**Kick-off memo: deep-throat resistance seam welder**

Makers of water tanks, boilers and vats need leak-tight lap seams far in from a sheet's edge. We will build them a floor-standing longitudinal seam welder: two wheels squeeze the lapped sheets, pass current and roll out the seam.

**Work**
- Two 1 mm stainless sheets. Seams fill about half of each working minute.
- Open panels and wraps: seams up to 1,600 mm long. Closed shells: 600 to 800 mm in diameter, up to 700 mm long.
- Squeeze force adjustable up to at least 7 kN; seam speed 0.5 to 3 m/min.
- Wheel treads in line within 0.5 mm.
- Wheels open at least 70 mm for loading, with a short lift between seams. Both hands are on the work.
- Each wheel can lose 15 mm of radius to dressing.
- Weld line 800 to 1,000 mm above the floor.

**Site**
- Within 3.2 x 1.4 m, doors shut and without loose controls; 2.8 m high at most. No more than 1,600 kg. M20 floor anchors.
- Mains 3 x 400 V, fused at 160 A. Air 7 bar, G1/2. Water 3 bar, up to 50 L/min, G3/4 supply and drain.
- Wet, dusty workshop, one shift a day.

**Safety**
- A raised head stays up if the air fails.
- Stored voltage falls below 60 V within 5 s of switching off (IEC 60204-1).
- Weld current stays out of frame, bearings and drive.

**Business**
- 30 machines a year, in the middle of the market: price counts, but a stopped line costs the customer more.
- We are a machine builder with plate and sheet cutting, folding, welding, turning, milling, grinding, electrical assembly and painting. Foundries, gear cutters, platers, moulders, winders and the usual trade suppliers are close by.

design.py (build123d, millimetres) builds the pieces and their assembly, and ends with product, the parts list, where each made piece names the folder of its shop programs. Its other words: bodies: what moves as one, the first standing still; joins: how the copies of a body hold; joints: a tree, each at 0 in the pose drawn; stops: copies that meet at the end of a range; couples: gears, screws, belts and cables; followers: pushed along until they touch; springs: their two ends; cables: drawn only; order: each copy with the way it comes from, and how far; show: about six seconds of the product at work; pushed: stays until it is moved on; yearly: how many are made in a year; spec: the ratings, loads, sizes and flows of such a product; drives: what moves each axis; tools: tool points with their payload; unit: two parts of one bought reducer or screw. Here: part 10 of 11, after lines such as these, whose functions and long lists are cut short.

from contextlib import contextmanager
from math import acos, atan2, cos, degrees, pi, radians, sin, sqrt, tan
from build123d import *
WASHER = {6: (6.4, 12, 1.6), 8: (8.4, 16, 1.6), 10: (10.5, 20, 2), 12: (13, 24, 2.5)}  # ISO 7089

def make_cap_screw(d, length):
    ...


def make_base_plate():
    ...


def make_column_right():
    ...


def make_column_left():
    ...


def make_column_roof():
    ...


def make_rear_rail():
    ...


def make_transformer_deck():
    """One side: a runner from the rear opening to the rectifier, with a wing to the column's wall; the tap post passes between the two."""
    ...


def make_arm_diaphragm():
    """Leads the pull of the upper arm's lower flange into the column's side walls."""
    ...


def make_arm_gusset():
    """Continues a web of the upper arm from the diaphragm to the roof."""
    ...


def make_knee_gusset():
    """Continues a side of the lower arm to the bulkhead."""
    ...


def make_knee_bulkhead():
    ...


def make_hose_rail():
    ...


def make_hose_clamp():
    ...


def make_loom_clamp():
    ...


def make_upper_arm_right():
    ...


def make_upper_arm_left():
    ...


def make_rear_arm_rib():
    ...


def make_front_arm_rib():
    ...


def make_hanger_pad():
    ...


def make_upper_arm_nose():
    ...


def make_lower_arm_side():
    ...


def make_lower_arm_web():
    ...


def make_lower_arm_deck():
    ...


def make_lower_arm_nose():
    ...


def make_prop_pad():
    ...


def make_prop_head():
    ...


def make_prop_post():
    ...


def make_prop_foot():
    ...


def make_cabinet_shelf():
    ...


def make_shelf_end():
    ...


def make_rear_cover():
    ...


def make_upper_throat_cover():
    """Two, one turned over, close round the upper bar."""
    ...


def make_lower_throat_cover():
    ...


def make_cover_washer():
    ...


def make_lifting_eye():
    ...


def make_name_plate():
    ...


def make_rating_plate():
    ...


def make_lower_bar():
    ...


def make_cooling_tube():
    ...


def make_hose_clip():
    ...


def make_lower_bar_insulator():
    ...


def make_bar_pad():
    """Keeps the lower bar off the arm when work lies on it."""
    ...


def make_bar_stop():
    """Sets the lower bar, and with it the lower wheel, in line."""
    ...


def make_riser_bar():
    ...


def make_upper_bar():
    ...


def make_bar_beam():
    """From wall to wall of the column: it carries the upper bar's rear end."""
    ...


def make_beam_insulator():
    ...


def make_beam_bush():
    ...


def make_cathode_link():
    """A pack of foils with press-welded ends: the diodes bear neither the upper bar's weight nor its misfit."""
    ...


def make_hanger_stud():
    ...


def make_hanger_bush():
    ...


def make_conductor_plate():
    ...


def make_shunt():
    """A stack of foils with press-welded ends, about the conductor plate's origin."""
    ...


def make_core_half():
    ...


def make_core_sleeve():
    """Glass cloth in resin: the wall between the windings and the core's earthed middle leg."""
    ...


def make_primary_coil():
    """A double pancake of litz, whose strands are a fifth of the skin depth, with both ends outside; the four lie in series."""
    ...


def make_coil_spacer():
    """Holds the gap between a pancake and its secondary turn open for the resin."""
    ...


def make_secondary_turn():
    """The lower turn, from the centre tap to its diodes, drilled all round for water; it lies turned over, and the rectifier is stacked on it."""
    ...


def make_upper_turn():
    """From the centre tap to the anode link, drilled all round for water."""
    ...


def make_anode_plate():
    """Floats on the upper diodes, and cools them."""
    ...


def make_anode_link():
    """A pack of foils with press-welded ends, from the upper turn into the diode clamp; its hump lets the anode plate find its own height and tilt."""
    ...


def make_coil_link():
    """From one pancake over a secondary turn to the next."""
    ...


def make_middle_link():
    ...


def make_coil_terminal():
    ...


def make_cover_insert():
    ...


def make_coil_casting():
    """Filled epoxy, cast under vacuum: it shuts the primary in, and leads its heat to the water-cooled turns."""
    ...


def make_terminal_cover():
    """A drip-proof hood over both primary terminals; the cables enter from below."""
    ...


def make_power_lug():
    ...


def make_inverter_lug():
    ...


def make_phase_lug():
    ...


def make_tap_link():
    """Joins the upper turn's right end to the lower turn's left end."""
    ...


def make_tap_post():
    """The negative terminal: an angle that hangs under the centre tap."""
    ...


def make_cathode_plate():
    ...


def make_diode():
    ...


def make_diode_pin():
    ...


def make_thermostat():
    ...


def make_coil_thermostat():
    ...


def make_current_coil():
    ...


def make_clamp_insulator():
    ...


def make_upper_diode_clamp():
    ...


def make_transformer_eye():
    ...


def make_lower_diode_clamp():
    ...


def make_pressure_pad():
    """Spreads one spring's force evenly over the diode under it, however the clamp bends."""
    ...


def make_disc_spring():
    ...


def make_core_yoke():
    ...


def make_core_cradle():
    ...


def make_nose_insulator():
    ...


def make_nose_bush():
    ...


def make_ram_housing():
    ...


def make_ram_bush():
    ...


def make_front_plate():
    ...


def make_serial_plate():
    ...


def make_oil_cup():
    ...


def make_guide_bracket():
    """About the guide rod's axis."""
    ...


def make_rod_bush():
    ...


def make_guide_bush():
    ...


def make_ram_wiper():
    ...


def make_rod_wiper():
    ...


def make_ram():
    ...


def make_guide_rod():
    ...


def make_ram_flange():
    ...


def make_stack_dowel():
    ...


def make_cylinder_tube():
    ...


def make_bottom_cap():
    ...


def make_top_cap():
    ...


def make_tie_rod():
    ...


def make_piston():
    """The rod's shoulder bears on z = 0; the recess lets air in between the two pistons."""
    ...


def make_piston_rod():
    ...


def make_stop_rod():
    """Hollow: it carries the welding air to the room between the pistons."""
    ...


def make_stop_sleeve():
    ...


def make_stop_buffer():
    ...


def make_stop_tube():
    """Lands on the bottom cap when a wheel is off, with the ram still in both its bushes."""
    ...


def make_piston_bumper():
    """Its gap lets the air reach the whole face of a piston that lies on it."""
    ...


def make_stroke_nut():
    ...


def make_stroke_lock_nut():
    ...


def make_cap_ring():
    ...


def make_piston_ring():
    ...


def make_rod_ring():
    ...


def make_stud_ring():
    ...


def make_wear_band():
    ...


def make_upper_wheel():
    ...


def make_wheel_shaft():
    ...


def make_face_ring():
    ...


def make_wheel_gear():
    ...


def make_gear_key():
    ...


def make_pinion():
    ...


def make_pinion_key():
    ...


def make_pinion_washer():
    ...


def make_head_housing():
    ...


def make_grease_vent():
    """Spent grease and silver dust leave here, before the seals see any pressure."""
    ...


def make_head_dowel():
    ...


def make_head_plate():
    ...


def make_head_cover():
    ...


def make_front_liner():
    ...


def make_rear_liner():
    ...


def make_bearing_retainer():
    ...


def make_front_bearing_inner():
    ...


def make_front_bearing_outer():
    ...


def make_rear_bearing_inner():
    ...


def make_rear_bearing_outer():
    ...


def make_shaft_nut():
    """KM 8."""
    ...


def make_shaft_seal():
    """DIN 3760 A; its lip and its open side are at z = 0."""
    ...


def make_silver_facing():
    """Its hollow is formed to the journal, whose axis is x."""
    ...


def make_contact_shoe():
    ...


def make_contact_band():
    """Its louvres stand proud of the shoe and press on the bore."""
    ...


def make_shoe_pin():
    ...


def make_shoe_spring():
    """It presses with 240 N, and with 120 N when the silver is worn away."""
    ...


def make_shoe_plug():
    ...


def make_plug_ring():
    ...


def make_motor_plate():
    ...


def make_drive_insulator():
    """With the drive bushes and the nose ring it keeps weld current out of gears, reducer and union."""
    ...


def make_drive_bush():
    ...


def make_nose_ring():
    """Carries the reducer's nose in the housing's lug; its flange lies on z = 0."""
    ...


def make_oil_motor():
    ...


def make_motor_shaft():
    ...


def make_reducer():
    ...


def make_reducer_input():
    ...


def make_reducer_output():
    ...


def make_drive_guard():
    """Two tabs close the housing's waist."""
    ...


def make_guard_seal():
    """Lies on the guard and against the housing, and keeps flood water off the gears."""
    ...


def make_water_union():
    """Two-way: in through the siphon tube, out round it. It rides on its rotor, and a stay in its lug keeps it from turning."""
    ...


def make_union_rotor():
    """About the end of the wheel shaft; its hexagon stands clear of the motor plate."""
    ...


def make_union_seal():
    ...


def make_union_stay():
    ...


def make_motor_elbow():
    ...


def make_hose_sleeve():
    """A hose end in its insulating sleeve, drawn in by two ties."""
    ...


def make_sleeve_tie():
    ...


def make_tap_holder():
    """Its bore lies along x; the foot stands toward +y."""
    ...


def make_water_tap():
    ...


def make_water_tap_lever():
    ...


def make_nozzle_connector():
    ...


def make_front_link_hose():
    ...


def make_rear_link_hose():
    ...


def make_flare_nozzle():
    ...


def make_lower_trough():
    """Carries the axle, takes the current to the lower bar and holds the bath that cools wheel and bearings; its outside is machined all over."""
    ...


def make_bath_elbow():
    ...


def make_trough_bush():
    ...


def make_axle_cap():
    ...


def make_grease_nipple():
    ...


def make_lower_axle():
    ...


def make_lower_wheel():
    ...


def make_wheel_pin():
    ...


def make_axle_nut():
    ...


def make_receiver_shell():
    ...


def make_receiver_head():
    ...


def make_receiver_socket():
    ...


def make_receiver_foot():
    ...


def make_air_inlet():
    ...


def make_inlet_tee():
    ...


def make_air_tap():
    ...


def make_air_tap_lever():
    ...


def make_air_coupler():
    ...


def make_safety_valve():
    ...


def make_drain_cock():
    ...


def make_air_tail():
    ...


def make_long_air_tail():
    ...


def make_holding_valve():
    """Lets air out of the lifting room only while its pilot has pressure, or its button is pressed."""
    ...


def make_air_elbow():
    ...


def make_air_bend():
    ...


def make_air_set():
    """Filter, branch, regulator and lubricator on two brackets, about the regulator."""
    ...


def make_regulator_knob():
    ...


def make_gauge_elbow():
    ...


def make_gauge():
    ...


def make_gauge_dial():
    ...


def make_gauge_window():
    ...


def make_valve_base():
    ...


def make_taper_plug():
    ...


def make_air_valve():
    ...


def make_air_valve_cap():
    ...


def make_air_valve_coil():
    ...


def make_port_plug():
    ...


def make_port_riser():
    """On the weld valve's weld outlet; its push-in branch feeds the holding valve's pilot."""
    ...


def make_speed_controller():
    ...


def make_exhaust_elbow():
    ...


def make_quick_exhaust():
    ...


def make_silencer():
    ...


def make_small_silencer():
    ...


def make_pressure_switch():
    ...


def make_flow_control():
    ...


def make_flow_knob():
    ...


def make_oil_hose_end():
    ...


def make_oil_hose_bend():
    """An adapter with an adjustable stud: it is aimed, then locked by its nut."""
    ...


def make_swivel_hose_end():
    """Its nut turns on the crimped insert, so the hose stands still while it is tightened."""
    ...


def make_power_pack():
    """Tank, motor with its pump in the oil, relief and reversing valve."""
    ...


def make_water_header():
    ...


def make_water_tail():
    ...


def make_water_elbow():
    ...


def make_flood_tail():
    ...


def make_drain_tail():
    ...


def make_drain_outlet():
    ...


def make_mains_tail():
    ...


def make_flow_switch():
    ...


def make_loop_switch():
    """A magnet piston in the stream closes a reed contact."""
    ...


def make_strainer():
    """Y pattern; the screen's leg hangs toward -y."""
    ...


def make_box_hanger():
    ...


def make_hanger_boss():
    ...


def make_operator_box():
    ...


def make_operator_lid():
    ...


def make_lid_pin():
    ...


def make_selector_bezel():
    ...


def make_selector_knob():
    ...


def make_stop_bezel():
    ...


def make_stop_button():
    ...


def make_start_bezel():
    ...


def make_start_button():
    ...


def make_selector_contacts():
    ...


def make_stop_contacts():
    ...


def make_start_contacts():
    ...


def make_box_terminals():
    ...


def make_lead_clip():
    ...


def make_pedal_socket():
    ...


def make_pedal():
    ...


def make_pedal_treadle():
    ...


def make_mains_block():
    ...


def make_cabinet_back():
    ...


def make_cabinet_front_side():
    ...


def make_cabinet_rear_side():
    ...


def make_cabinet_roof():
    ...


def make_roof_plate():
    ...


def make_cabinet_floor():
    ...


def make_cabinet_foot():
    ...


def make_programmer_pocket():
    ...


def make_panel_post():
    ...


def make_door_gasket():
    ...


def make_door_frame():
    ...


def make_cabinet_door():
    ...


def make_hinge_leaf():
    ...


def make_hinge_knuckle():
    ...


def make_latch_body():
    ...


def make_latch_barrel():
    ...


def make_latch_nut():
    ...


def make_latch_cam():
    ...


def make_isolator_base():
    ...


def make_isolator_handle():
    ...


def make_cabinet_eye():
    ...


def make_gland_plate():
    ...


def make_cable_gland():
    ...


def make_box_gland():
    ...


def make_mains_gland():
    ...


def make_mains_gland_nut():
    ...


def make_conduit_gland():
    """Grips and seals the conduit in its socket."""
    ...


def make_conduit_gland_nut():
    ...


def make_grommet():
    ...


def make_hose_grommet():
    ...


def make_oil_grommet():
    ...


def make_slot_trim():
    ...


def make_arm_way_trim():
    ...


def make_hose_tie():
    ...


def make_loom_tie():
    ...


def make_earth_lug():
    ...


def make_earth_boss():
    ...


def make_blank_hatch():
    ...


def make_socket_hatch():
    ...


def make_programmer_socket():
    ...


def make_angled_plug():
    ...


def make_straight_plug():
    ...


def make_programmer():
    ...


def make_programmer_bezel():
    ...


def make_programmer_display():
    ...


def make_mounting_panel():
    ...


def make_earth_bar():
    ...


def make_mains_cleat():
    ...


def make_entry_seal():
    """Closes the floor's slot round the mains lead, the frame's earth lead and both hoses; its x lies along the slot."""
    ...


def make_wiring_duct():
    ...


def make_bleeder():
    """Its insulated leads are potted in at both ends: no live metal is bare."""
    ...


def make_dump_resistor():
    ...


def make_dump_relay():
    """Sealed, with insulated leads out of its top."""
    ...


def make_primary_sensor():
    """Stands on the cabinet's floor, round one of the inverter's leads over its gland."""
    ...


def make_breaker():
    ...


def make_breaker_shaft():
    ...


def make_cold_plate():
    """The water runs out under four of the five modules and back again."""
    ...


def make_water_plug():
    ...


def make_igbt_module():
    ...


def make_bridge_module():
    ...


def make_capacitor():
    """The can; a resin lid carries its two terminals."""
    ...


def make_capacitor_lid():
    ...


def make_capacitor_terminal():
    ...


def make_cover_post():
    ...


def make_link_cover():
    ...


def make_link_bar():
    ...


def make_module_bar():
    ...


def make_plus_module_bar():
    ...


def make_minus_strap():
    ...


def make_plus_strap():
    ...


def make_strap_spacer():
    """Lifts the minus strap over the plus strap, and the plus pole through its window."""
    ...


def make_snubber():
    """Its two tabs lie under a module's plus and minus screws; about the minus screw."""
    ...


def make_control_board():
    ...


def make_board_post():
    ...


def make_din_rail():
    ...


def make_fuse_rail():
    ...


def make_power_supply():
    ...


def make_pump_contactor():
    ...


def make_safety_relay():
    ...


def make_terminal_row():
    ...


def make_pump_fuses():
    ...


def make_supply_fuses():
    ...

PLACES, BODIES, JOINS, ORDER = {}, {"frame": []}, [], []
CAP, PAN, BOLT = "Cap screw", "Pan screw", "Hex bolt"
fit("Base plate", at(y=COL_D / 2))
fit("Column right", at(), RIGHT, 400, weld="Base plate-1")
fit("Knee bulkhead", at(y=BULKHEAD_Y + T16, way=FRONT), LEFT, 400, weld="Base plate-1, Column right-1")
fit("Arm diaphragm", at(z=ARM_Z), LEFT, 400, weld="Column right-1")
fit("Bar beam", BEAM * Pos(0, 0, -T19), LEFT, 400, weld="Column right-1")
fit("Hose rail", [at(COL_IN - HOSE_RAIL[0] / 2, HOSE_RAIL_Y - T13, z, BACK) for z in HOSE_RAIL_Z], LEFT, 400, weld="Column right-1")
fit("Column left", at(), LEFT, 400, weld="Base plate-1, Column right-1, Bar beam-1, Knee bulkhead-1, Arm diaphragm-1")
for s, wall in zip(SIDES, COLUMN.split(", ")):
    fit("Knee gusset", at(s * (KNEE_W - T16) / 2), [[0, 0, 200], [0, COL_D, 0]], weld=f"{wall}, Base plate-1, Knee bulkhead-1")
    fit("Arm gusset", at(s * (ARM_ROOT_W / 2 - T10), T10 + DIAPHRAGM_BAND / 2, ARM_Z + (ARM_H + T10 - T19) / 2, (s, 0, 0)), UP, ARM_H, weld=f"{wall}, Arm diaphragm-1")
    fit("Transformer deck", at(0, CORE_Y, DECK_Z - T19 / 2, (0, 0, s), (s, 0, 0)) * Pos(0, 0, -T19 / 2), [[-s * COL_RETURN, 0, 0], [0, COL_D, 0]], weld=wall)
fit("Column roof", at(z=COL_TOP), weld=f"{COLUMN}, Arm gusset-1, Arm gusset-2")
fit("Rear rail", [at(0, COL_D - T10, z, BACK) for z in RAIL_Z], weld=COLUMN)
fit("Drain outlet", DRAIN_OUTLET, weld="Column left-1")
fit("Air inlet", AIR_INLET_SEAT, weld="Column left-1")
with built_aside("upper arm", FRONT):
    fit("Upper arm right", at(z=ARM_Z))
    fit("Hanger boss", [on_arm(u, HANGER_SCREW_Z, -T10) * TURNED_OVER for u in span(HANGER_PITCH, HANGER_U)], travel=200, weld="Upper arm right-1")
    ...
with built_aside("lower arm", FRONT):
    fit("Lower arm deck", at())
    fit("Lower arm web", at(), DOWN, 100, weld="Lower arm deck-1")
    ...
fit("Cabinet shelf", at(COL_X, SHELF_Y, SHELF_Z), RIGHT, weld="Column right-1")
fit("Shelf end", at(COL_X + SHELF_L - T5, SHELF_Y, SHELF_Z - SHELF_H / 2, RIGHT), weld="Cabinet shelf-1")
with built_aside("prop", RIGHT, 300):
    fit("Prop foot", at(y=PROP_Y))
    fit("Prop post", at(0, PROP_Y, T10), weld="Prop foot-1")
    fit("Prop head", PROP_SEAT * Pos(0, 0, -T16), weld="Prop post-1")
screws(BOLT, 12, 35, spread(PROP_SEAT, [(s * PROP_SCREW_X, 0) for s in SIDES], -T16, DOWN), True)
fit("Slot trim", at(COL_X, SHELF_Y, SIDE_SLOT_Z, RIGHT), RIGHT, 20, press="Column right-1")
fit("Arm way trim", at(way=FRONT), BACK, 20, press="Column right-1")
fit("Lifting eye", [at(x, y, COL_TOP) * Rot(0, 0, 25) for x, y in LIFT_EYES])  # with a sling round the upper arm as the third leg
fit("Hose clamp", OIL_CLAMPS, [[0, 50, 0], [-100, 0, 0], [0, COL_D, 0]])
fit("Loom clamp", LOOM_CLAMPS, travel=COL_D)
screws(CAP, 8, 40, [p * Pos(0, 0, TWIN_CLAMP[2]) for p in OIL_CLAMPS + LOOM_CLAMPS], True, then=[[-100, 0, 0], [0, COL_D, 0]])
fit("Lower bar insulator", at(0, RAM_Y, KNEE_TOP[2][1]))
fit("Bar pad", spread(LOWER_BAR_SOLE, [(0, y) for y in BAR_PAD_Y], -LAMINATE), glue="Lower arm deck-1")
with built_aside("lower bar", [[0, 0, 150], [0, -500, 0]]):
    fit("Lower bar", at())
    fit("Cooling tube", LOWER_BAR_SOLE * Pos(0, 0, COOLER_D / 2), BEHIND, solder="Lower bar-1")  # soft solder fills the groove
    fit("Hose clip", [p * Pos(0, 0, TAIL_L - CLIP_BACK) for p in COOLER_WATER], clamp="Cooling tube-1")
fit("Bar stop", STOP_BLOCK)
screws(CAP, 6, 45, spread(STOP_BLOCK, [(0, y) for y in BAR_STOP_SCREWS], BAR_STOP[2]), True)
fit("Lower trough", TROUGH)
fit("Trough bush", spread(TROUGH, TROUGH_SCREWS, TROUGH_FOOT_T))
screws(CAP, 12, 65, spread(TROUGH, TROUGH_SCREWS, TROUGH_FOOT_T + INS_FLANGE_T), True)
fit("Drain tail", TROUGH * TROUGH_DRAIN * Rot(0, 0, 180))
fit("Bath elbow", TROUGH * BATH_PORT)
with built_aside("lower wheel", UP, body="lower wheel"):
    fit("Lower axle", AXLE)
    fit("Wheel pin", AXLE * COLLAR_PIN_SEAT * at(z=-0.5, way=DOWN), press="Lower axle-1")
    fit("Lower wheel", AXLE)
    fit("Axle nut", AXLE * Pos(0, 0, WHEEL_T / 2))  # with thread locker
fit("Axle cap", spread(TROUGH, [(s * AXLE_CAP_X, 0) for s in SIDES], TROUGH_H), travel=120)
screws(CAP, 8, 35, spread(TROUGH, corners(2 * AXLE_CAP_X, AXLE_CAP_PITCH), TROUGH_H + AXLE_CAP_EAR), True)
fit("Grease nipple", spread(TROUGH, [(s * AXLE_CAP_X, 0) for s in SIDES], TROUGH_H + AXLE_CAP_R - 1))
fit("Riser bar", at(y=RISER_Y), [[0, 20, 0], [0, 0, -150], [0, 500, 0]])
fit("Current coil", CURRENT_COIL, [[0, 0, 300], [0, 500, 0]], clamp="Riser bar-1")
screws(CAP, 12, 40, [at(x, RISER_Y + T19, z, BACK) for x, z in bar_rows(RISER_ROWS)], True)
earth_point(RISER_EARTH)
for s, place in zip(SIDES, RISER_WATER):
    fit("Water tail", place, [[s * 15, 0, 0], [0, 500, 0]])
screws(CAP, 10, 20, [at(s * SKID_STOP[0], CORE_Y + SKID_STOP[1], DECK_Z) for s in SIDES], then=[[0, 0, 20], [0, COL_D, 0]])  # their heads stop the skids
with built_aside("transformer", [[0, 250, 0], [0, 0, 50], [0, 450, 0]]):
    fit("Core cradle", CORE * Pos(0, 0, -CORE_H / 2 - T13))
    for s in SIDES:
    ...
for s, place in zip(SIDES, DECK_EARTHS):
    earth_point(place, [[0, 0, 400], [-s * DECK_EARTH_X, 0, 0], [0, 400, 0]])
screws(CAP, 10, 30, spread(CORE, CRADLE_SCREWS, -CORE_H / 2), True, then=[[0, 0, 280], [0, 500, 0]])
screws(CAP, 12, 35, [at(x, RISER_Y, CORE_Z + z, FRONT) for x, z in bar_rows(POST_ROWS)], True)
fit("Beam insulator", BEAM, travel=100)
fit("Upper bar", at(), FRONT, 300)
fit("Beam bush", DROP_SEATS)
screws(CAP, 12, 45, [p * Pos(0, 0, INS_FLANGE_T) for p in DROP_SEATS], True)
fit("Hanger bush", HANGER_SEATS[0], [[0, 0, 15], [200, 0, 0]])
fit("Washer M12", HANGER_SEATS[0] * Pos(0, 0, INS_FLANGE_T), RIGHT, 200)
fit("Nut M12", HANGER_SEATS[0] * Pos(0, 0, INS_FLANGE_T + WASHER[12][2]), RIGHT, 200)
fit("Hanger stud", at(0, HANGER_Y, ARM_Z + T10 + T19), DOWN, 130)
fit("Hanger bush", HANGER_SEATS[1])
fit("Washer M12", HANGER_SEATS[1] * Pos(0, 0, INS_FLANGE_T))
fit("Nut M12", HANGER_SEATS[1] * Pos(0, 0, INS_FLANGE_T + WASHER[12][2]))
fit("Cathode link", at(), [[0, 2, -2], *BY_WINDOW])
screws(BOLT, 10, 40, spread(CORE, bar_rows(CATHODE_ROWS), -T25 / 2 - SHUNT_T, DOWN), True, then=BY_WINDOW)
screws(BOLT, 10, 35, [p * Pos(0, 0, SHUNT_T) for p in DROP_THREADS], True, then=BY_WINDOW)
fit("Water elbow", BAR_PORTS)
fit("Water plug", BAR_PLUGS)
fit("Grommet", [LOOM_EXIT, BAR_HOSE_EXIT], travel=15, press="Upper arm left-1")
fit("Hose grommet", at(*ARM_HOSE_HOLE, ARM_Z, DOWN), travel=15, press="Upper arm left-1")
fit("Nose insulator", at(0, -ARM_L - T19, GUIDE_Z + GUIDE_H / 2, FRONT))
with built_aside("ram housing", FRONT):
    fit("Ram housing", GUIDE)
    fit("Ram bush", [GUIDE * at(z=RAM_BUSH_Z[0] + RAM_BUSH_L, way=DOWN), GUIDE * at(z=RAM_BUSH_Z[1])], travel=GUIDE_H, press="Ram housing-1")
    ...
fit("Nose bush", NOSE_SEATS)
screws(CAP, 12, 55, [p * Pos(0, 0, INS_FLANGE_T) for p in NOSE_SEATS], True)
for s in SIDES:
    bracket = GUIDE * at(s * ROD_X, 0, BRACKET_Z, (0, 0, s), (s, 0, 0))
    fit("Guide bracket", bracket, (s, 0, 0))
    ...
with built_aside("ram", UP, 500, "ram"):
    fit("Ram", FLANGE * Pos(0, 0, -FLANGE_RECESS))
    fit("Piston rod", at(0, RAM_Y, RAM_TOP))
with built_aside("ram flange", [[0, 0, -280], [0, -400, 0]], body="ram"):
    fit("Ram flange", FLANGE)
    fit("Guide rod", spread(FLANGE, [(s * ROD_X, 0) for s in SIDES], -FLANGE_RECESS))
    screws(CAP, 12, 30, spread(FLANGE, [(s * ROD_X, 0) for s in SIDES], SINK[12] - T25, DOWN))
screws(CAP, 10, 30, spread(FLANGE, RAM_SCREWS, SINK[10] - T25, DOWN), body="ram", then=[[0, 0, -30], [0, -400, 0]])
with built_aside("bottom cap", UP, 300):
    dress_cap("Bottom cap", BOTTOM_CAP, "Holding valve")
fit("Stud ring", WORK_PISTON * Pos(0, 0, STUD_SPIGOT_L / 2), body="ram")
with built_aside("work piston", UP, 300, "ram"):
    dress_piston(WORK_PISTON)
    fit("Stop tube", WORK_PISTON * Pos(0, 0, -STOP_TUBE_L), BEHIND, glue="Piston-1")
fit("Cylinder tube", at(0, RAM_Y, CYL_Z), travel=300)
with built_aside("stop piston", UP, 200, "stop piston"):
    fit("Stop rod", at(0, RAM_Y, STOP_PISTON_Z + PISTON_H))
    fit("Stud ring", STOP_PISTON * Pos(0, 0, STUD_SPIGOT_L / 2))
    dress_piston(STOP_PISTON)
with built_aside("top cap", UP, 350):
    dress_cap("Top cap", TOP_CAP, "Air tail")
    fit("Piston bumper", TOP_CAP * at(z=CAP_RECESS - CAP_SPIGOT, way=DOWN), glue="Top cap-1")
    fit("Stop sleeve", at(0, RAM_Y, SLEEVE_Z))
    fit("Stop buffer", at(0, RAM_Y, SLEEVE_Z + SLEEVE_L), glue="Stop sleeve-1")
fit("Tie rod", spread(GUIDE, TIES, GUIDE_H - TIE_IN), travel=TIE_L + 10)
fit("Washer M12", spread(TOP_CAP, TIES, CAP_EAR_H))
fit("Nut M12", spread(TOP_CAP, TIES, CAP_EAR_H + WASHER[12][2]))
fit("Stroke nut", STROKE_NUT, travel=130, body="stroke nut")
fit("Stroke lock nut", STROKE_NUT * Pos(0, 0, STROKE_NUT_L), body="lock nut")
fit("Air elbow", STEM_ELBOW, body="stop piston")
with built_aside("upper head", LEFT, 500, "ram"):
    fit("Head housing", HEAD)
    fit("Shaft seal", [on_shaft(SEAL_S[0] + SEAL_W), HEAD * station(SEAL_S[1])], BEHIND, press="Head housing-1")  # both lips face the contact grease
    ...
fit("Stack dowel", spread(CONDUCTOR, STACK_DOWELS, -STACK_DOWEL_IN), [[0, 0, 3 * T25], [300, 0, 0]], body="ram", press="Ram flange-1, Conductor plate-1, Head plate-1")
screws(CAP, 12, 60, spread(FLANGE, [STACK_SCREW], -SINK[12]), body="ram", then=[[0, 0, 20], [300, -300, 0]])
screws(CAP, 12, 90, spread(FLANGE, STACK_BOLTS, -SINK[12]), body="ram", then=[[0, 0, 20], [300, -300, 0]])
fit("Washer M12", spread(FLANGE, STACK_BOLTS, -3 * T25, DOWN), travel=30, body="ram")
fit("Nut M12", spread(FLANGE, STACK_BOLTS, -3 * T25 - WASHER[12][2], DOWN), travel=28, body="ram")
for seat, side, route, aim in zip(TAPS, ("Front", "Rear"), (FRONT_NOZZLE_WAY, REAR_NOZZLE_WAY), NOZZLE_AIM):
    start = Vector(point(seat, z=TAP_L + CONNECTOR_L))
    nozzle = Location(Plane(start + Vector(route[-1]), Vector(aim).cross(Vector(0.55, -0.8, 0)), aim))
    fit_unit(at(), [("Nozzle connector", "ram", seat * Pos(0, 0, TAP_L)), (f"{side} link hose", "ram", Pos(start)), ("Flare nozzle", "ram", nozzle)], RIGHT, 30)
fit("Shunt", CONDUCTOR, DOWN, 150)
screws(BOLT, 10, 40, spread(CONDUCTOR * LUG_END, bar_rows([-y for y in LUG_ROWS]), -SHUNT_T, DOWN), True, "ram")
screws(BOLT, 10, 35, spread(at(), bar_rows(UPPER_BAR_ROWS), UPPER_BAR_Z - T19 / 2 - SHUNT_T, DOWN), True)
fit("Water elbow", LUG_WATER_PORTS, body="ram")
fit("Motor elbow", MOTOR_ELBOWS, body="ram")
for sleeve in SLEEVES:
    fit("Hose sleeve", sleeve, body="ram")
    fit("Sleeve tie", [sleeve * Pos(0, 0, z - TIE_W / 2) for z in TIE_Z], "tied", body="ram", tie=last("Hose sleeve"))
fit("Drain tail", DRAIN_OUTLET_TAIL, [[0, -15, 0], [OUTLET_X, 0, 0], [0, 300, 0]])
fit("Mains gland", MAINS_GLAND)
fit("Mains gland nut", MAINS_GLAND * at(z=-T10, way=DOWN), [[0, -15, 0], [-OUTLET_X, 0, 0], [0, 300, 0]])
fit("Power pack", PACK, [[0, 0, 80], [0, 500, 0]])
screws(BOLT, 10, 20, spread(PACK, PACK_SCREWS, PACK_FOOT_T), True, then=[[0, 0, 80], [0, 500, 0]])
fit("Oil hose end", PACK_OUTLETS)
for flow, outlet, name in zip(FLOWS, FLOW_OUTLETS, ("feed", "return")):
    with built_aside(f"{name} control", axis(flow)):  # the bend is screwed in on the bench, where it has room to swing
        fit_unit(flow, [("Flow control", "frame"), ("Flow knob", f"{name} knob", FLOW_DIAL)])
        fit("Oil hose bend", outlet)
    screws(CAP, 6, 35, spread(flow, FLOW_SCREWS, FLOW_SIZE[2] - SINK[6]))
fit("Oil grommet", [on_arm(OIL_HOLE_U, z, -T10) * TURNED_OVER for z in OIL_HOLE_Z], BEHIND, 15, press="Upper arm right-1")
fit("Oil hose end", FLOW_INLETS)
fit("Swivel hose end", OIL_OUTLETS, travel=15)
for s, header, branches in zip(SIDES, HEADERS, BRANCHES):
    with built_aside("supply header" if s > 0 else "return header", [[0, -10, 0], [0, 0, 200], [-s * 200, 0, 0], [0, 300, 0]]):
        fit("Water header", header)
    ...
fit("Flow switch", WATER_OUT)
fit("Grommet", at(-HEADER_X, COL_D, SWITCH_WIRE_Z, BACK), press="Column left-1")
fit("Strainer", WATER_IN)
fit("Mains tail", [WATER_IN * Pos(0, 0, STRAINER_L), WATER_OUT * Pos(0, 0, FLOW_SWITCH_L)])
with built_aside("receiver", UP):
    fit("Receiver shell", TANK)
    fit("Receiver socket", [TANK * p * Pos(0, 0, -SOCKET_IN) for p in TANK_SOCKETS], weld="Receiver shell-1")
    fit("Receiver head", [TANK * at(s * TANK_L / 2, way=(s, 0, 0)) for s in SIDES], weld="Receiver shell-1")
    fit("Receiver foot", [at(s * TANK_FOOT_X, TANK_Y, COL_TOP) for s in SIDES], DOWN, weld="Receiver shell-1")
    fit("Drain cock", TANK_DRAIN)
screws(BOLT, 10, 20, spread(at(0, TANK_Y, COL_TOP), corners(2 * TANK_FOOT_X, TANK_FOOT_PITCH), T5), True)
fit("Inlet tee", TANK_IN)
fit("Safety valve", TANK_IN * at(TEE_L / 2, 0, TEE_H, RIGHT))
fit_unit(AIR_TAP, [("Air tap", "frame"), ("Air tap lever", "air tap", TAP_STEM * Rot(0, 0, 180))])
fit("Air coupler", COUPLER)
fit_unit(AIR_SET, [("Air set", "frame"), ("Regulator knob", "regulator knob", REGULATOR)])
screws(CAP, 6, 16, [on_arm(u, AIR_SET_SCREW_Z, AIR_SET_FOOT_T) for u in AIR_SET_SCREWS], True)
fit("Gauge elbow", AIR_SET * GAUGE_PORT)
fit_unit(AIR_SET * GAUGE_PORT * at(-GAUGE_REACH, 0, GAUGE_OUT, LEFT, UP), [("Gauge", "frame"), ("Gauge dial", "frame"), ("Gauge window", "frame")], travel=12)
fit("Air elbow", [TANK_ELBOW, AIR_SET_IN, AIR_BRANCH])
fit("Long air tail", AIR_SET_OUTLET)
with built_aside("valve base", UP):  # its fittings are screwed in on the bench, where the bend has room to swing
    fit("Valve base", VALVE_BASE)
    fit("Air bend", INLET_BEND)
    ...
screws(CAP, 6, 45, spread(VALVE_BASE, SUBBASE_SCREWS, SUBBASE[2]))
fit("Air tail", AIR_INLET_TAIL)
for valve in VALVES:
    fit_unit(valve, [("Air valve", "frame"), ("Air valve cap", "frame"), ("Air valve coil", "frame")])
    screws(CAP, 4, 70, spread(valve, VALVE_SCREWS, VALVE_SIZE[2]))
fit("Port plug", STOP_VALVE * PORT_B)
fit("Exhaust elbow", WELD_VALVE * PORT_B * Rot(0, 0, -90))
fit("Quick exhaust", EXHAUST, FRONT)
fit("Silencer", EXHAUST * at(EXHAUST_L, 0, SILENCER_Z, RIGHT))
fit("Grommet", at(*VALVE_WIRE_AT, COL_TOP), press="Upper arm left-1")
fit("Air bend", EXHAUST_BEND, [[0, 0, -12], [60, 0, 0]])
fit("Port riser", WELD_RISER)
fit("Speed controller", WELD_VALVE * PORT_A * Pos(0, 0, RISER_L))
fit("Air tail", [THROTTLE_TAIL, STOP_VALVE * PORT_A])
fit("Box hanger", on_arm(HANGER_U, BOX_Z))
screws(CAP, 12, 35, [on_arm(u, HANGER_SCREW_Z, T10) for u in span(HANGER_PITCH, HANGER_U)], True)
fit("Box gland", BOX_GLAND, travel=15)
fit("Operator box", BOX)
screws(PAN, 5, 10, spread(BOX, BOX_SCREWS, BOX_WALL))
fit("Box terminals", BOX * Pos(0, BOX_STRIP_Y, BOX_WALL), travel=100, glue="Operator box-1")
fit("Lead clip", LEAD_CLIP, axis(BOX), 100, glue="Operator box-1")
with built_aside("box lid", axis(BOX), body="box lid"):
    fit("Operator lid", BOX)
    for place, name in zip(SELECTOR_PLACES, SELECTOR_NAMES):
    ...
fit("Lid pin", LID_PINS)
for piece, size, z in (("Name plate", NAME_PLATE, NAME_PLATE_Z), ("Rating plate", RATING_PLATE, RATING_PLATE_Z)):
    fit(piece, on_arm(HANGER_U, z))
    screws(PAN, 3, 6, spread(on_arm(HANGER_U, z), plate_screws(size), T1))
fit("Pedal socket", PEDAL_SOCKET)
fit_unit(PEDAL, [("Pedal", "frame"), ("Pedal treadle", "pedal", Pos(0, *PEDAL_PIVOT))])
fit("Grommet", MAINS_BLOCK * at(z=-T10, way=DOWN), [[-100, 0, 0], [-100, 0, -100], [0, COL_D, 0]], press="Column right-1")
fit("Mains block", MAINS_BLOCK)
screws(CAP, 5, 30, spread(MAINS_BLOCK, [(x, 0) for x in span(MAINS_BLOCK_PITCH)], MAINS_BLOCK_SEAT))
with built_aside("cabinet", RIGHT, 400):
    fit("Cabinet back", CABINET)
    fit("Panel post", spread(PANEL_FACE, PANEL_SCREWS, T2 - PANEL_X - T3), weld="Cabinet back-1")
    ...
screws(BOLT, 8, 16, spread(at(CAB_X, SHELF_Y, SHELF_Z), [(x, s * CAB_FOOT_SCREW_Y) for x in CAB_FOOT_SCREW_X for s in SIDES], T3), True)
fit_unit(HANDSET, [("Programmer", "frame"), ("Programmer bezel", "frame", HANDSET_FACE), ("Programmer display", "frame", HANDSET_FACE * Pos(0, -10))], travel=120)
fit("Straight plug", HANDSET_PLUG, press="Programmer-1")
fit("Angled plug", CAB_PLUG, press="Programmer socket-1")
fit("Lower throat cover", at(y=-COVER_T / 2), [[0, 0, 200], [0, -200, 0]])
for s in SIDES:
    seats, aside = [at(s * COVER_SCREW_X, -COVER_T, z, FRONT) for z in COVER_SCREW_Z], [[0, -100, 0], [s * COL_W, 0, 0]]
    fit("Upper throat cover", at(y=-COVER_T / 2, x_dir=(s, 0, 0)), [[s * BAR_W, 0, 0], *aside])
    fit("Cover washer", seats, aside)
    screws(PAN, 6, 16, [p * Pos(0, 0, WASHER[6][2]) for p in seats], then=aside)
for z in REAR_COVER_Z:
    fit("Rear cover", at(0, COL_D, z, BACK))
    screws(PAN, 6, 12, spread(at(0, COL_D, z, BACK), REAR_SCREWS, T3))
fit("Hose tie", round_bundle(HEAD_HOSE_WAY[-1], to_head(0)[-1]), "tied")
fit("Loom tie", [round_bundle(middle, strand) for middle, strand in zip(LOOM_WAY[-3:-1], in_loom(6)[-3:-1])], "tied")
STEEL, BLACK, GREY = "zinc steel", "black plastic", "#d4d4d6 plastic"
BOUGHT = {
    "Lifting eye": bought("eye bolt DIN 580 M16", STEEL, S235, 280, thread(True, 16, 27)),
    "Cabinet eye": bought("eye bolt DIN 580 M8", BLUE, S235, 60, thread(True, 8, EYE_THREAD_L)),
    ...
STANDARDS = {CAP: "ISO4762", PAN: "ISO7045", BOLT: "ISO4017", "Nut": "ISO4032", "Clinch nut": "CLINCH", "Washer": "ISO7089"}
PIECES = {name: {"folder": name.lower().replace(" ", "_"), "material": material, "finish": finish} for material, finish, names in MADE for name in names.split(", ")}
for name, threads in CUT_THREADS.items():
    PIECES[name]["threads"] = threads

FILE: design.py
PIECES |= BOUGHT | {name: {"bought": f"{STANDARDS[kind]} {size}", "finish": STEEL} for name in PLACES for kind, _, size in [name.rpartition(" ")] if kind in STANDARDS}
# A2-70 where the flood water reaches, and in the centre tap's field
for name in [*[f"{CAP} M{size}" for size in "5x16 6x45 8x20 8x25 8x35 10x40 10x65 12x65".split()], *[f"Washer M{d}" for d in WASHER]]:
    PIECES[name] |= {"finish": "stainless steel", "material": "stainless steel 304"}


def copies(name, piece):
    return [place * piece for place in PLACES[name]]


if __name__ == "__main__":
    assembly = Compound(children=[
        *copies("Base plate", make_base_plate()),  # Base plate
        *copies("Column right", make_column_right()),  # Column right
        *copies("Transformer deck", make_transformer_deck()),  # Transformer deck
        *copies("Arm diaphragm", make_arm_diaphragm()),  # Arm diaphragm
        *copies("Arm gusset", make_arm_gusset()),  # Arm gusset
        *copies("Bar beam", make_bar_beam()),  # Bar beam
        *copies("Knee gusset", make_knee_gusset()),  # Knee gusset
        *copies("Knee bulkhead", make_knee_bulkhead()),  # Knee bulkhead
        *copies("Hose rail", make_hose_rail()),  # Hose rail
        *copies("Hose clamp", make_hose_clamp()),  # Hose clamp
        *copies("Loom clamp", make_loom_clamp()),  # Loom clamp
        *copies("Column left", make_column_left()),  # Column left
        *copies("Column roof", make_column_roof()),  # Column roof
        *copies("Rear rail", make_rear_rail()),  # Rear rail
        *copies("Drain outlet", make_drain_outlet()),  # Drain outlet
        *copies("Air inlet", make_air_inlet()),  # Air inlet
        *copies("Upper arm right", make_upper_arm_right()),  # Upper arm right
        *copies("Rear arm rib", make_rear_arm_rib()),  # Rear arm rib
        *copies("Front arm rib", make_front_arm_rib()),  # Front arm rib
        *copies("Hanger pad", make_hanger_pad()),  # Hanger pad
        *copies("Upper arm left", make_upper_arm_left()),  # Upper arm left
        *copies("Upper arm nose", make_upper_arm_nose()),  # Upper arm nose
        *copies("Lower arm deck", make_lower_arm_deck()),  # Lower arm deck
        *copies("Lower arm web", make_lower_arm_web()),  # Lower arm web
        *copies("Lower arm nose", make_lower_arm_nose()),  # Lower arm nose
        *copies("Prop pad", make_prop_pad()),  # Prop pad
        *copies("Lower arm side", make_lower_arm_side()),  # Lower arm side
        *copies("Cabinet shelf", make_cabinet_shelf()),  # Cabinet shelf
        *copies("Shelf end", make_shelf_end()),  # Shelf end
        *copies("Prop foot", make_prop_foot()),  # Prop foot
        *copies("Prop post", make_prop_post()),  # Prop post
        *copies("Prop head", make_prop_head()),  # Prop head
        *copies("Lifting eye", make_lifting_eye()),  # Lifting eye
        *copies("Lower bar insulator", make_lower_bar_insulator()),  # Lower bar insulator
        *copies("Bar pad", make_bar_pad()),  # Bar pad
        *copies("Lower bar", make_lower_bar()),  # Lower bar
        *copies("Cooling tube", make_cooling_tube()),  # Cooling tube
        *copies("Hose clip", make_hose_clip()),  # Hose clip
        *copies("Bar stop", make_bar_stop()),  # Bar stop
        *copies("Lower trough", make_lower_trough()),  # Lower trough
        *copies("Trough bush", make_trough_bush()),  # Trough bush
        *copies("Drain tail", make_drain_tail()),  # Drain tail
        *copies("Bath elbow", make_bath_elbow()),  # Bath elbow
        *copies("Lower axle", make_lower_axle()),  # Lower axle
        *copies("Wheel pin", make_wheel_pin()),  # Wheel pin
        *copies("Lower wheel", make_lower_wheel()),  # Lower wheel
        *copies("Axle nut", make_axle_nut()),  # Axle nut
        *copies("Axle cap", make_axle_cap()),  # Axle cap
        *copies("Grease nipple", make_grease_nipple()),  # Grease nipple
        *copies("Riser bar", make_riser_bar()),  # Riser bar
        *copies("Current coil", make_current_coil()),  # Current coil
        *copies("Water tail", make_water_tail()),  # Water tail
        *copies("Core cradle", make_core_cradle()),  # Core cradle
        *copies("Core half", make_core_half()),  # Core half
        *copies("Primary coil", make_primary_coil()),  # Primary coil
        *copies("Middle link", make_middle_link()),  # Middle link
        *copies("Coil link", make_coil_link()),  # Coil link
        *copies("Coil terminal", make_coil_terminal()),  # Coil terminal
        *copies("Cover insert", make_cover_insert()),  # Cover insert
        *copies("Coil casting", make_coil_casting()),  # Coil casting
        *copies("Terminal cover", make_terminal_cover()),  # Terminal cover
        *copies("Coil spacer", make_coil_spacer()),  # Coil spacer
        *copies("Core sleeve", make_core_sleeve()),  # Core sleeve
        *copies("Secondary turn", make_secondary_turn()),  # Secondary turn
        *copies("Upper turn", make_upper_turn()),  # Upper turn
        *copies("Anode plate", make_anode_plate()),  # Anode plate
        *copies("Anode link", make_anode_link()),  # Anode link
        *copies("Tap link", make_tap_link()),  # Tap link
        *copies("Diode", make_diode()),  # Diode
        *copies("Cathode plate", make_cathode_plate()),  # Cathode plate
        *copies("Diode pin", make_diode_pin()),  # Diode pin
        *copies("Core yoke", make_core_yoke()),  # Core yoke
        *copies("Transformer eye", make_transformer_eye()),  # Transformer eye
        *copies("Tap post", make_tap_post()),  # Tap post
        *copies("Clamp insulator", make_clamp_insulator()),  # Clamp insulator
        *copies("Lower diode clamp", make_lower_diode_clamp()),  # Lower diode clamp
        *copies("Upper diode clamp", make_upper_diode_clamp()),  # Upper diode clamp
        *copies("Disc spring", make_disc_spring()),  # Disc spring
        *copies("Pressure pad", make_pressure_pad()),  # Pressure pad
        *copies("Water plug", make_water_plug()),  # Water plug
        *copies("Thermostat", make_thermostat()),  # Thermostat
        *copies("Coil thermostat", make_coil_thermostat()),  # Coil thermostat
        *copies("Power lug", make_power_lug()),  # Power lug
        *copies("Earth lug", make_earth_lug()),  # Earth lug
        *copies("Upper bar", make_upper_bar()),  # Upper bar
        *copies("Beam insulator", make_beam_insulator()),  # Beam insulator
        *copies("Beam bush", make_beam_bush()),  # Beam bush
        *copies("Cathode link", make_cathode_link()),  # Cathode link
        *copies("Hanger bush", make_hanger_bush()),  # Hanger bush
        *copies("Hanger stud", make_hanger_stud()),  # Hanger stud
        *copies("Water elbow", make_water_elbow()),  # Water elbow
        *copies("Nose insulator", make_nose_insulator()),  # Nose insulator
        *copies("Ram housing", make_ram_housing()),  # Ram housing
        *copies("Ram bush", make_ram_bush()),  # Ram bush
        *copies("Oil cup", make_oil_cup()),  # Oil cup
        *copies("Front plate", make_front_plate()),  # Front plate
        *copies("Serial plate", make_serial_plate()),  # Serial plate
        *copies("Nose bush", make_nose_bush()),  # Nose bush
        *copies("Guide bracket", make_guide_bracket()),  # Guide bracket
        *copies("Rod bush", make_rod_bush()),  # Rod bush
        *copies("Guide bush", make_guide_bush()),  # Guide bush
        *copies("Ram wiper", make_ram_wiper()),  # Ram wiper
        *copies("Rod wiper", make_rod_wiper()),  # Rod wiper
        *copies("Ram flange", make_ram_flange()),  # Ram flange
        *copies("Ram", make_ram()),  # Ram
        *copies("Guide rod", make_guide_rod()),  # Guide rod
        *copies("Bottom cap", make_bottom_cap()),  # Bottom cap
        *copies("Rod ring", make_rod_ring()),  # Rod ring
        *copies("Cap ring", make_cap_ring()),  # Cap ring
        *copies("Air tail", make_air_tail()),  # Air tail
        *copies("Holding valve", make_holding_valve()),  # Holding valve
        *copies("Piston rod", make_piston_rod()),  # Piston rod
        *copies("Stop tube", make_stop_tube()),  # Stop tube
        *copies("Stud ring", make_stud_ring()),  # Stud ring
        *copies("Piston", make_piston()),  # Piston
        *copies("Piston ring", make_piston_ring()),  # Piston ring
        *copies("Wear band", make_wear_band()),  # Wear band
        *copies("Cylinder tube", make_cylinder_tube()),  # Cylinder tube
        *copies("Stop rod", make_stop_rod()),  # Stop rod
        *copies("Top cap", make_top_cap()),  # Top cap
        *copies("Stop sleeve", make_stop_sleeve()),  # Stop sleeve
        *copies("Stop buffer", make_stop_buffer()),  # Stop buffer
        *copies("Piston bumper", make_piston_bumper()),  # Piston bumper
        *copies("Tie rod", make_tie_rod()),  # Tie rod
        *copies("Stroke nut", make_stroke_nut()),  # Stroke nut
        *copies("Stroke lock nut", make_stroke_lock_nut()),  # Stroke lock nut
        *copies("Air elbow", make_air_elbow()),  # Air elbow
        *copies("Air bend", make_air_bend()),  # Air bend
        *copies("Head housing", make_head_housing()),  # Head housing
        *copies("Shaft seal", make_shaft_seal()),  # Shaft seal
        *copies("Shoe pin", make_shoe_pin()),  # Shoe pin
        *copies("Rear liner", make_rear_liner()),  # Rear liner
        *copies("Head cover", make_head_cover()),  # Head cover
        *copies("Front liner", make_front_liner()),  # Front liner
        *copies("Front bearing outer", make_front_bearing_outer()),  # Front bearing outer
        *copies("Front bearing inner", make_front_bearing_inner()),  # Front bearing inner
        *copies("Wheel shaft", make_wheel_shaft()),  # Wheel shaft
        *copies("Gear key", make_gear_key()),  # Gear key
        *copies("Wheel gear", make_wheel_gear()),  # Wheel gear
        *copies("Rear bearing outer", make_rear_bearing_outer()),  # Rear bearing outer
        *copies("Rear bearing inner", make_rear_bearing_inner()),  # Rear bearing inner
        *copies("Shaft nut", make_shaft_nut()),  # Shaft nut
        *copies("Bearing retainer", make_bearing_retainer()),  # Bearing retainer
        *copies("Contact shoe", make_contact_shoe()),  # Contact shoe
        *copies("Silver facing", make_silver_facing()),  # Silver facing
        *copies("Contact band", make_contact_band()),  # Contact band
        *copies("Shoe spring", make_shoe_spring()),  # Shoe spring
        *copies("Plug ring", make_plug_ring()),  # Plug ring
        *copies("Shoe plug", make_shoe_plug()),  # Shoe plug
        *copies("Grease vent", make_grease_vent()),  # Grease vent
        *copies("Motor plate", make_motor_plate()),  # Motor plate
        *copies("Drive insulator", make_drive_insulator()),  # Drive insulator
        *copies("Drive bush", make_drive_bush()),  # Drive bush
        *copies("Nose ring", make_nose_ring()),  # Nose ring
        *copies("Reducer", make_reducer()),  # Reducer
        *copies("Reducer input", make_reducer_input()),  # Reducer input
        *copies("Reducer output", make_reducer_output()),  # Reducer output
        *copies("Oil motor", make_oil_motor()),  # Oil motor
        *copies("Motor shaft", make_motor_shaft()),  # Motor shaft
        *copies("Pinion key", make_pinion_key()),  # Pinion key
        *copies("Pinion", make_pinion()),  # Pinion
        *copies("Pinion washer", make_pinion_washer()),  # Pinion washer
        *copies("Drive guard", make_drive_guard()),  # Drive guard
        *copies("Guard seal", make_guard_seal()),  # Guard seal
        *copies("Water union", make_water_union()),  # Water union
        *copies("Union rotor", make_union_rotor()),  # Union rotor
        *copies("Union seal", make_union_seal()),  # Union seal
        *copies("Union stay", make_union_stay()),  # Union stay
        *copies("Face ring", make_face_ring()),  # Face ring
        *copies("Upper wheel", make_upper_wheel()),  # Upper wheel
        *copies("Tap holder", make_tap_holder()),  # Tap holder
        *copies("Flood tail", make_flood_tail()),  # Flood tail
        *copies("Water tap", make_water_tap()),  # Water tap
        *copies("Water tap lever", make_water_tap_lever()),  # Water tap lever
        *copies("Head plate", make_head_plate()),  # Head plate
        *copies("Conductor plate", make_conductor_plate()),  # Conductor plate
        *copies("Head dowel", make_head_dowel()),  # Head dowel
        *copies("Stack dowel", make_stack_dowel()),  # Stack dowel
        *copies("Nozzle connector", make_nozzle_connector()),  # Nozzle connector
        *copies("Front link hose", make_front_link_hose()),  # Front link hose
        *copies("Flare nozzle", make_flare_nozzle()),  # Flare nozzle
        *copies("Rear link hose", make_rear_link_hose()),  # Rear link hose
        *copies("Shunt", make_shunt()),  # Shunt
        *copies("Motor elbow", make_motor_elbow()),  # Motor elbow
        *copies("Hose sleeve", make_hose_sleeve()),  # Hose sleeve
        *copies("Sleeve tie", make_sleeve_tie()),  # Sleeve tie
        *copies("Mains gland", make_mains_gland()),  # Mains gland
        *copies("Mains gland nut", make_mains_gland_nut()),  # Mains gland nut
        *copies("Power pack", make_power_pack()),  # Power pack
        *copies("Oil hose end", make_oil_hose_end()),  # Oil hose end
        *copies("Flow control", make_flow_control()),  # Flow control
        *copies("Flow knob", make_flow_knob()),  # Flow knob
        *copies("Oil hose bend", make_oil_hose_bend()),  # Oil hose bend

        *copies("Swivel hose end", make_swivel_hose_end()),  # Swivel hose end
        *copies("Water header", make_water_header()),  # Water header
        *copies("Port plug", make_port_plug()),  # Port plug
        *copies("Flow switch", make_flow_switch()),  # Flow switch
        *copies("Loop switch", make_loop_switch()),  # Loop switch
        *copies("Strainer", make_strainer()),  # Strainer
        *copies("Grommet", make_grommet()),  # Grommet
        *copies("Oil grommet", make_oil_grommet()),  # Oil grommet
        *copies("Slot trim", make_slot_trim()),  # Slot trim
        *copies("Arm way trim", make_arm_way_trim()),  # Arm way trim
        *copies("Hose grommet", make_hose_grommet()),  # Hose grommet
        *copies("Hose tie", make_hose_tie()),  # Hose tie
        *copies("Loom tie", make_loom_tie()),  # Loom tie
        *copies("Mains tail", make_mains_tail()),  # Mains tail
        *copies("Receiver shell", make_receiver_shell()),  # Receiver shell
        *copies("Receiver socket", make_receiver_socket()),  # Receiver socket
        *copies("Receiver head", make_receiver_head()),  # Receiver head
        *copies("Receiver foot", make_receiver_foot()),  # Receiver foot
        *copies("Drain cock", make_drain_cock()),  # Drain cock
        *copies("Inlet tee", make_inlet_tee()),  # Inlet tee
        *copies("Safety valve", make_safety_valve()),  # Safety valve
        *copies("Air tap", make_air_tap()),  # Air tap
        *copies("Air tap lever", make_air_tap_lever()),  # Air tap lever
        *copies("Air coupler", make_air_coupler()),  # Air coupler
        *copies("Air set", make_air_set()),  # Air set
        *copies("Regulator knob", make_regulator_knob()),  # Regulator knob
        *copies("Gauge elbow", make_gauge_elbow()),  # Gauge elbow
        *copies("Gauge", make_gauge()),  # Gauge
        *copies("Gauge dial", make_gauge_dial()),  # Gauge dial
        *copies("Gauge window", make_gauge_window()),  # Gauge window
        *copies("Long air tail", make_long_air_tail()),  # Long air tail
        *copies("Valve base", make_valve_base()),  # Valve base
        *copies("Air valve", make_air_valve()),  # Air valve
        *copies("Air valve cap", make_air_valve_cap()),  # Air valve cap
        *copies("Air valve coil", make_air_valve_coil()),  # Air valve coil
        *copies("Exhaust elbow", make_exhaust_elbow()),  # Exhaust elbow
        *copies("Quick exhaust", make_quick_exhaust()),  # Quick exhaust
        *copies("Silencer", make_silencer()),  # Silencer
        *copies("Small silencer", make_small_silencer()),  # Small silencer
        *copies("Pressure switch", make_pressure_switch()),  # Pressure switch
        *copies("Taper plug", make_taper_plug()),  # Taper plug
        *copies("Port riser", make_port_riser()),  # Port riser
        *copies("Speed controller", make_speed_controller()),  # Speed controller
        *copies("Box hanger", make_box_hanger()),  # Box hanger
        *copies("Hanger boss", make_hanger_boss()),  # Hanger boss
        *copies("Box gland", make_box_gland()),  # Box gland
        *copies("Operator box", make_operator_box()),  # Operator box
        *copies("Box terminals", make_box_terminals()),  # Box terminals
        *copies("Lead clip", make_lead_clip()),  # Lead clip
        *copies("Operator lid", make_operator_lid()),  # Operator lid
        *copies("Selector bezel", make_selector_bezel()),  # Selector bezel
        *copies("Selector knob", make_selector_knob()),  # Selector knob
        *copies("Stop bezel", make_stop_bezel()),  # Stop bezel
        *copies("Stop button", make_stop_button()),  # Stop button
        *copies("Start bezel", make_start_bezel()),  # Start bezel
        *copies("Start button", make_start_button()),  # Start button
        *copies("Selector contacts", make_selector_contacts()),  # Selector contacts
        *copies("Stop contacts", make_stop_contacts()),  # Stop contacts
        *copies("Start contacts", make_start_contacts()),  # Start contacts
        *copies("Lid pin", make_lid_pin()),  # Lid pin
        *copies("Name plate", make_name_plate()),  # Name plate
        *copies("Rating plate", make_rating_plate()),  # Rating plate
        *copies("Pedal socket", make_pedal_socket()),  # Pedal socket
        *copies("Pedal", make_pedal()),  # Pedal
        *copies("Pedal treadle", make_pedal_treadle()),  # Pedal treadle
        *copies("Mains block", make_mains_block()),  # Mains block
        *copies("Cabinet back", make_cabinet_back()),  # Cabinet back
        *copies("Panel post", make_panel_post()),  # Panel post
        *copies("Cabinet floor", make_cabinet_floor()),  # Cabinet floor
        *copies("Cabinet roof", make_cabinet_roof()),  # Cabinet roof
        *copies("Roof plate", make_roof_plate()),  # Roof plate
        *copies("Cabinet front side", make_cabinet_front_side()),  # Cabinet front side
        *copies("Cabinet rear side", make_cabinet_rear_side()),  # Cabinet rear side
        *copies("Cabinet foot", make_cabinet_foot()),  # Cabinet foot
        *copies("Programmer pocket", make_programmer_pocket()),  # Programmer pocket
        *copies("Cabinet eye", make_cabinet_eye()),  # Cabinet eye
        *copies("Mounting panel", make_mounting_panel()),  # Mounting panel
        *copies("Capacitor", make_capacitor()),  # Capacitor
        *copies("Capacitor lid", make_capacitor_lid()),  # Capacitor lid
        *copies("Capacitor terminal", make_capacitor_terminal()),  # Capacitor terminal
        *copies("Cover post", make_cover_post()),  # Cover post
        *copies("Link cover", make_link_cover()),  # Link cover
        *copies("Link bar", make_link_bar()),  # Link bar
        *copies("Cold plate", make_cold_plate()),  # Cold plate
        *copies("IGBT module", make_igbt_module()),  # IGBT module
        *copies("Bridge module", make_bridge_module()),  # Bridge module
        *copies("Module bar", make_module_bar()),  # Module bar
        *copies("Plus module bar", make_plus_module_bar()),  # Plus module bar
        *copies("Strap spacer", make_strap_spacer()),  # Strap spacer
        *copies("Plus strap", make_plus_strap()),  # Plus strap
        *copies("Minus strap", make_minus_strap()),  # Minus strap
        *copies("Snubber", make_snubber()),  # Snubber
        *copies("Phase lug", make_phase_lug()),  # Phase lug
        *copies("Inverter lug", make_inverter_lug()),  # Inverter lug
        *copies("Bleeder", make_bleeder()),  # Bleeder
        *copies("Dump resistor", make_dump_resistor()),  # Dump resistor
        *copies("Dump relay", make_dump_relay()),  # Dump relay
        *copies("Primary sensor", make_primary_sensor()),  # Primary sensor
        *copies("Mains cleat", make_mains_cleat()),  # Mains cleat
        *copies("Breaker", make_breaker()),  # Breaker
        *copies("Breaker shaft", make_breaker_shaft()),  # Breaker shaft
        *copies("Board post", make_board_post()),  # Board post
        *copies("Control board", make_control_board()),  # Control board
        *copies("Earth bar", make_earth_bar()),  # Earth bar
        *copies("DIN rail", make_din_rail()),  # DIN rail
        *copies("Fuse rail", make_fuse_rail()),  # Fuse rail
        *copies("Power supply", make_power_supply()),  # Power supply
        *copies("Pump contactor", make_pump_contactor()),  # Pump contactor
        *copies("Safety relay", make_safety_relay()),  # Safety relay
        *copies("Terminal row", make_terminal_row()),  # Terminal row
        *copies("Pump fuses", make_pump_fuses()),  # Pump fuses
        *copies("Supply fuses", make_supply_fuses()),  # Supply fuses
        *copies("Socket hatch", make_socket_hatch()),  # Socket hatch
        *copies("Blank hatch", make_blank_hatch()),  # Blank hatch
        *copies("Programmer socket", make_programmer_socket()),  # Programmer socket
        *copies("Gland plate", make_gland_plate()),  # Gland plate
        *copies("Cable gland", make_cable_gland()),  # Cable gland
        *copies("Conduit gland", make_conduit_gland()),  # Conduit gland
        *copies("Conduit gland nut", make_conduit_gland_nut()),  # Conduit gland nut
        *copies("Entry seal", make_entry_seal()),  # Entry seal
        *copies("Wiring duct", make_wiring_duct()),  # Wiring duct
        *copies("Door gasket", make_door_gasket()),  # Door gasket
        *copies("Cabinet door", make_cabinet_door()),  # Cabinet door
        *copies("Door frame", make_door_frame()),  # Door frame
        *copies("Earth boss", make_earth_boss()),  # Earth boss
        *copies("Hinge leaf", make_hinge_leaf()),  # Hinge leaf
        *copies("Hinge knuckle", make_hinge_knuckle()),  # Hinge knuckle
        *copies("Isolator base", make_isolator_base()),  # Isolator base
        *copies("Isolator handle", make_isolator_handle()),  # Isolator handle
        *copies("Latch body", make_latch_body()),  # Latch body
        *copies("Latch barrel", make_latch_barrel()),  # Latch barrel
        *copies("Latch nut", make_latch_nut()),  # Latch nut
        *copies("Latch cam", make_latch_cam()),  # Latch cam
        *copies("Programmer", make_programmer()),  # Programmer
        *copies("Programmer bezel", make_programmer_bezel()),  # Programmer bezel
        *copies("Programmer display", make_programmer_display()),  # Programmer display
        *copies("Straight plug", make_straight_plug()),  # Straight plug
        *copies("Angled plug", make_angled_plug()),  # Angled plug
        *copies("Lower throat cover", make_lower_throat_cover()),  # Lower throat cover
        *copies("Upper throat cover", make_upper_throat_cover()),  # Upper throat cover
        *copies("Cover washer", make_cover_washer()),  # Cover washer
        *copies("Rear cover", make_rear_cover()),  # Rear cover
        *copies("Cap screw M4x60", make_cap_screw(4, 60)),  # Cap screw M4x60
        *copies("Cap screw M4x70", make_cap_screw(4, 70)),  # Cap screw M4x70
        *copies("Cap screw M5x16", make_cap_screw(5, 16)),  # Cap screw M5x16
        *copies("Cap screw M5x25", make_cap_screw(5, 25)),  # Cap screw M5x25
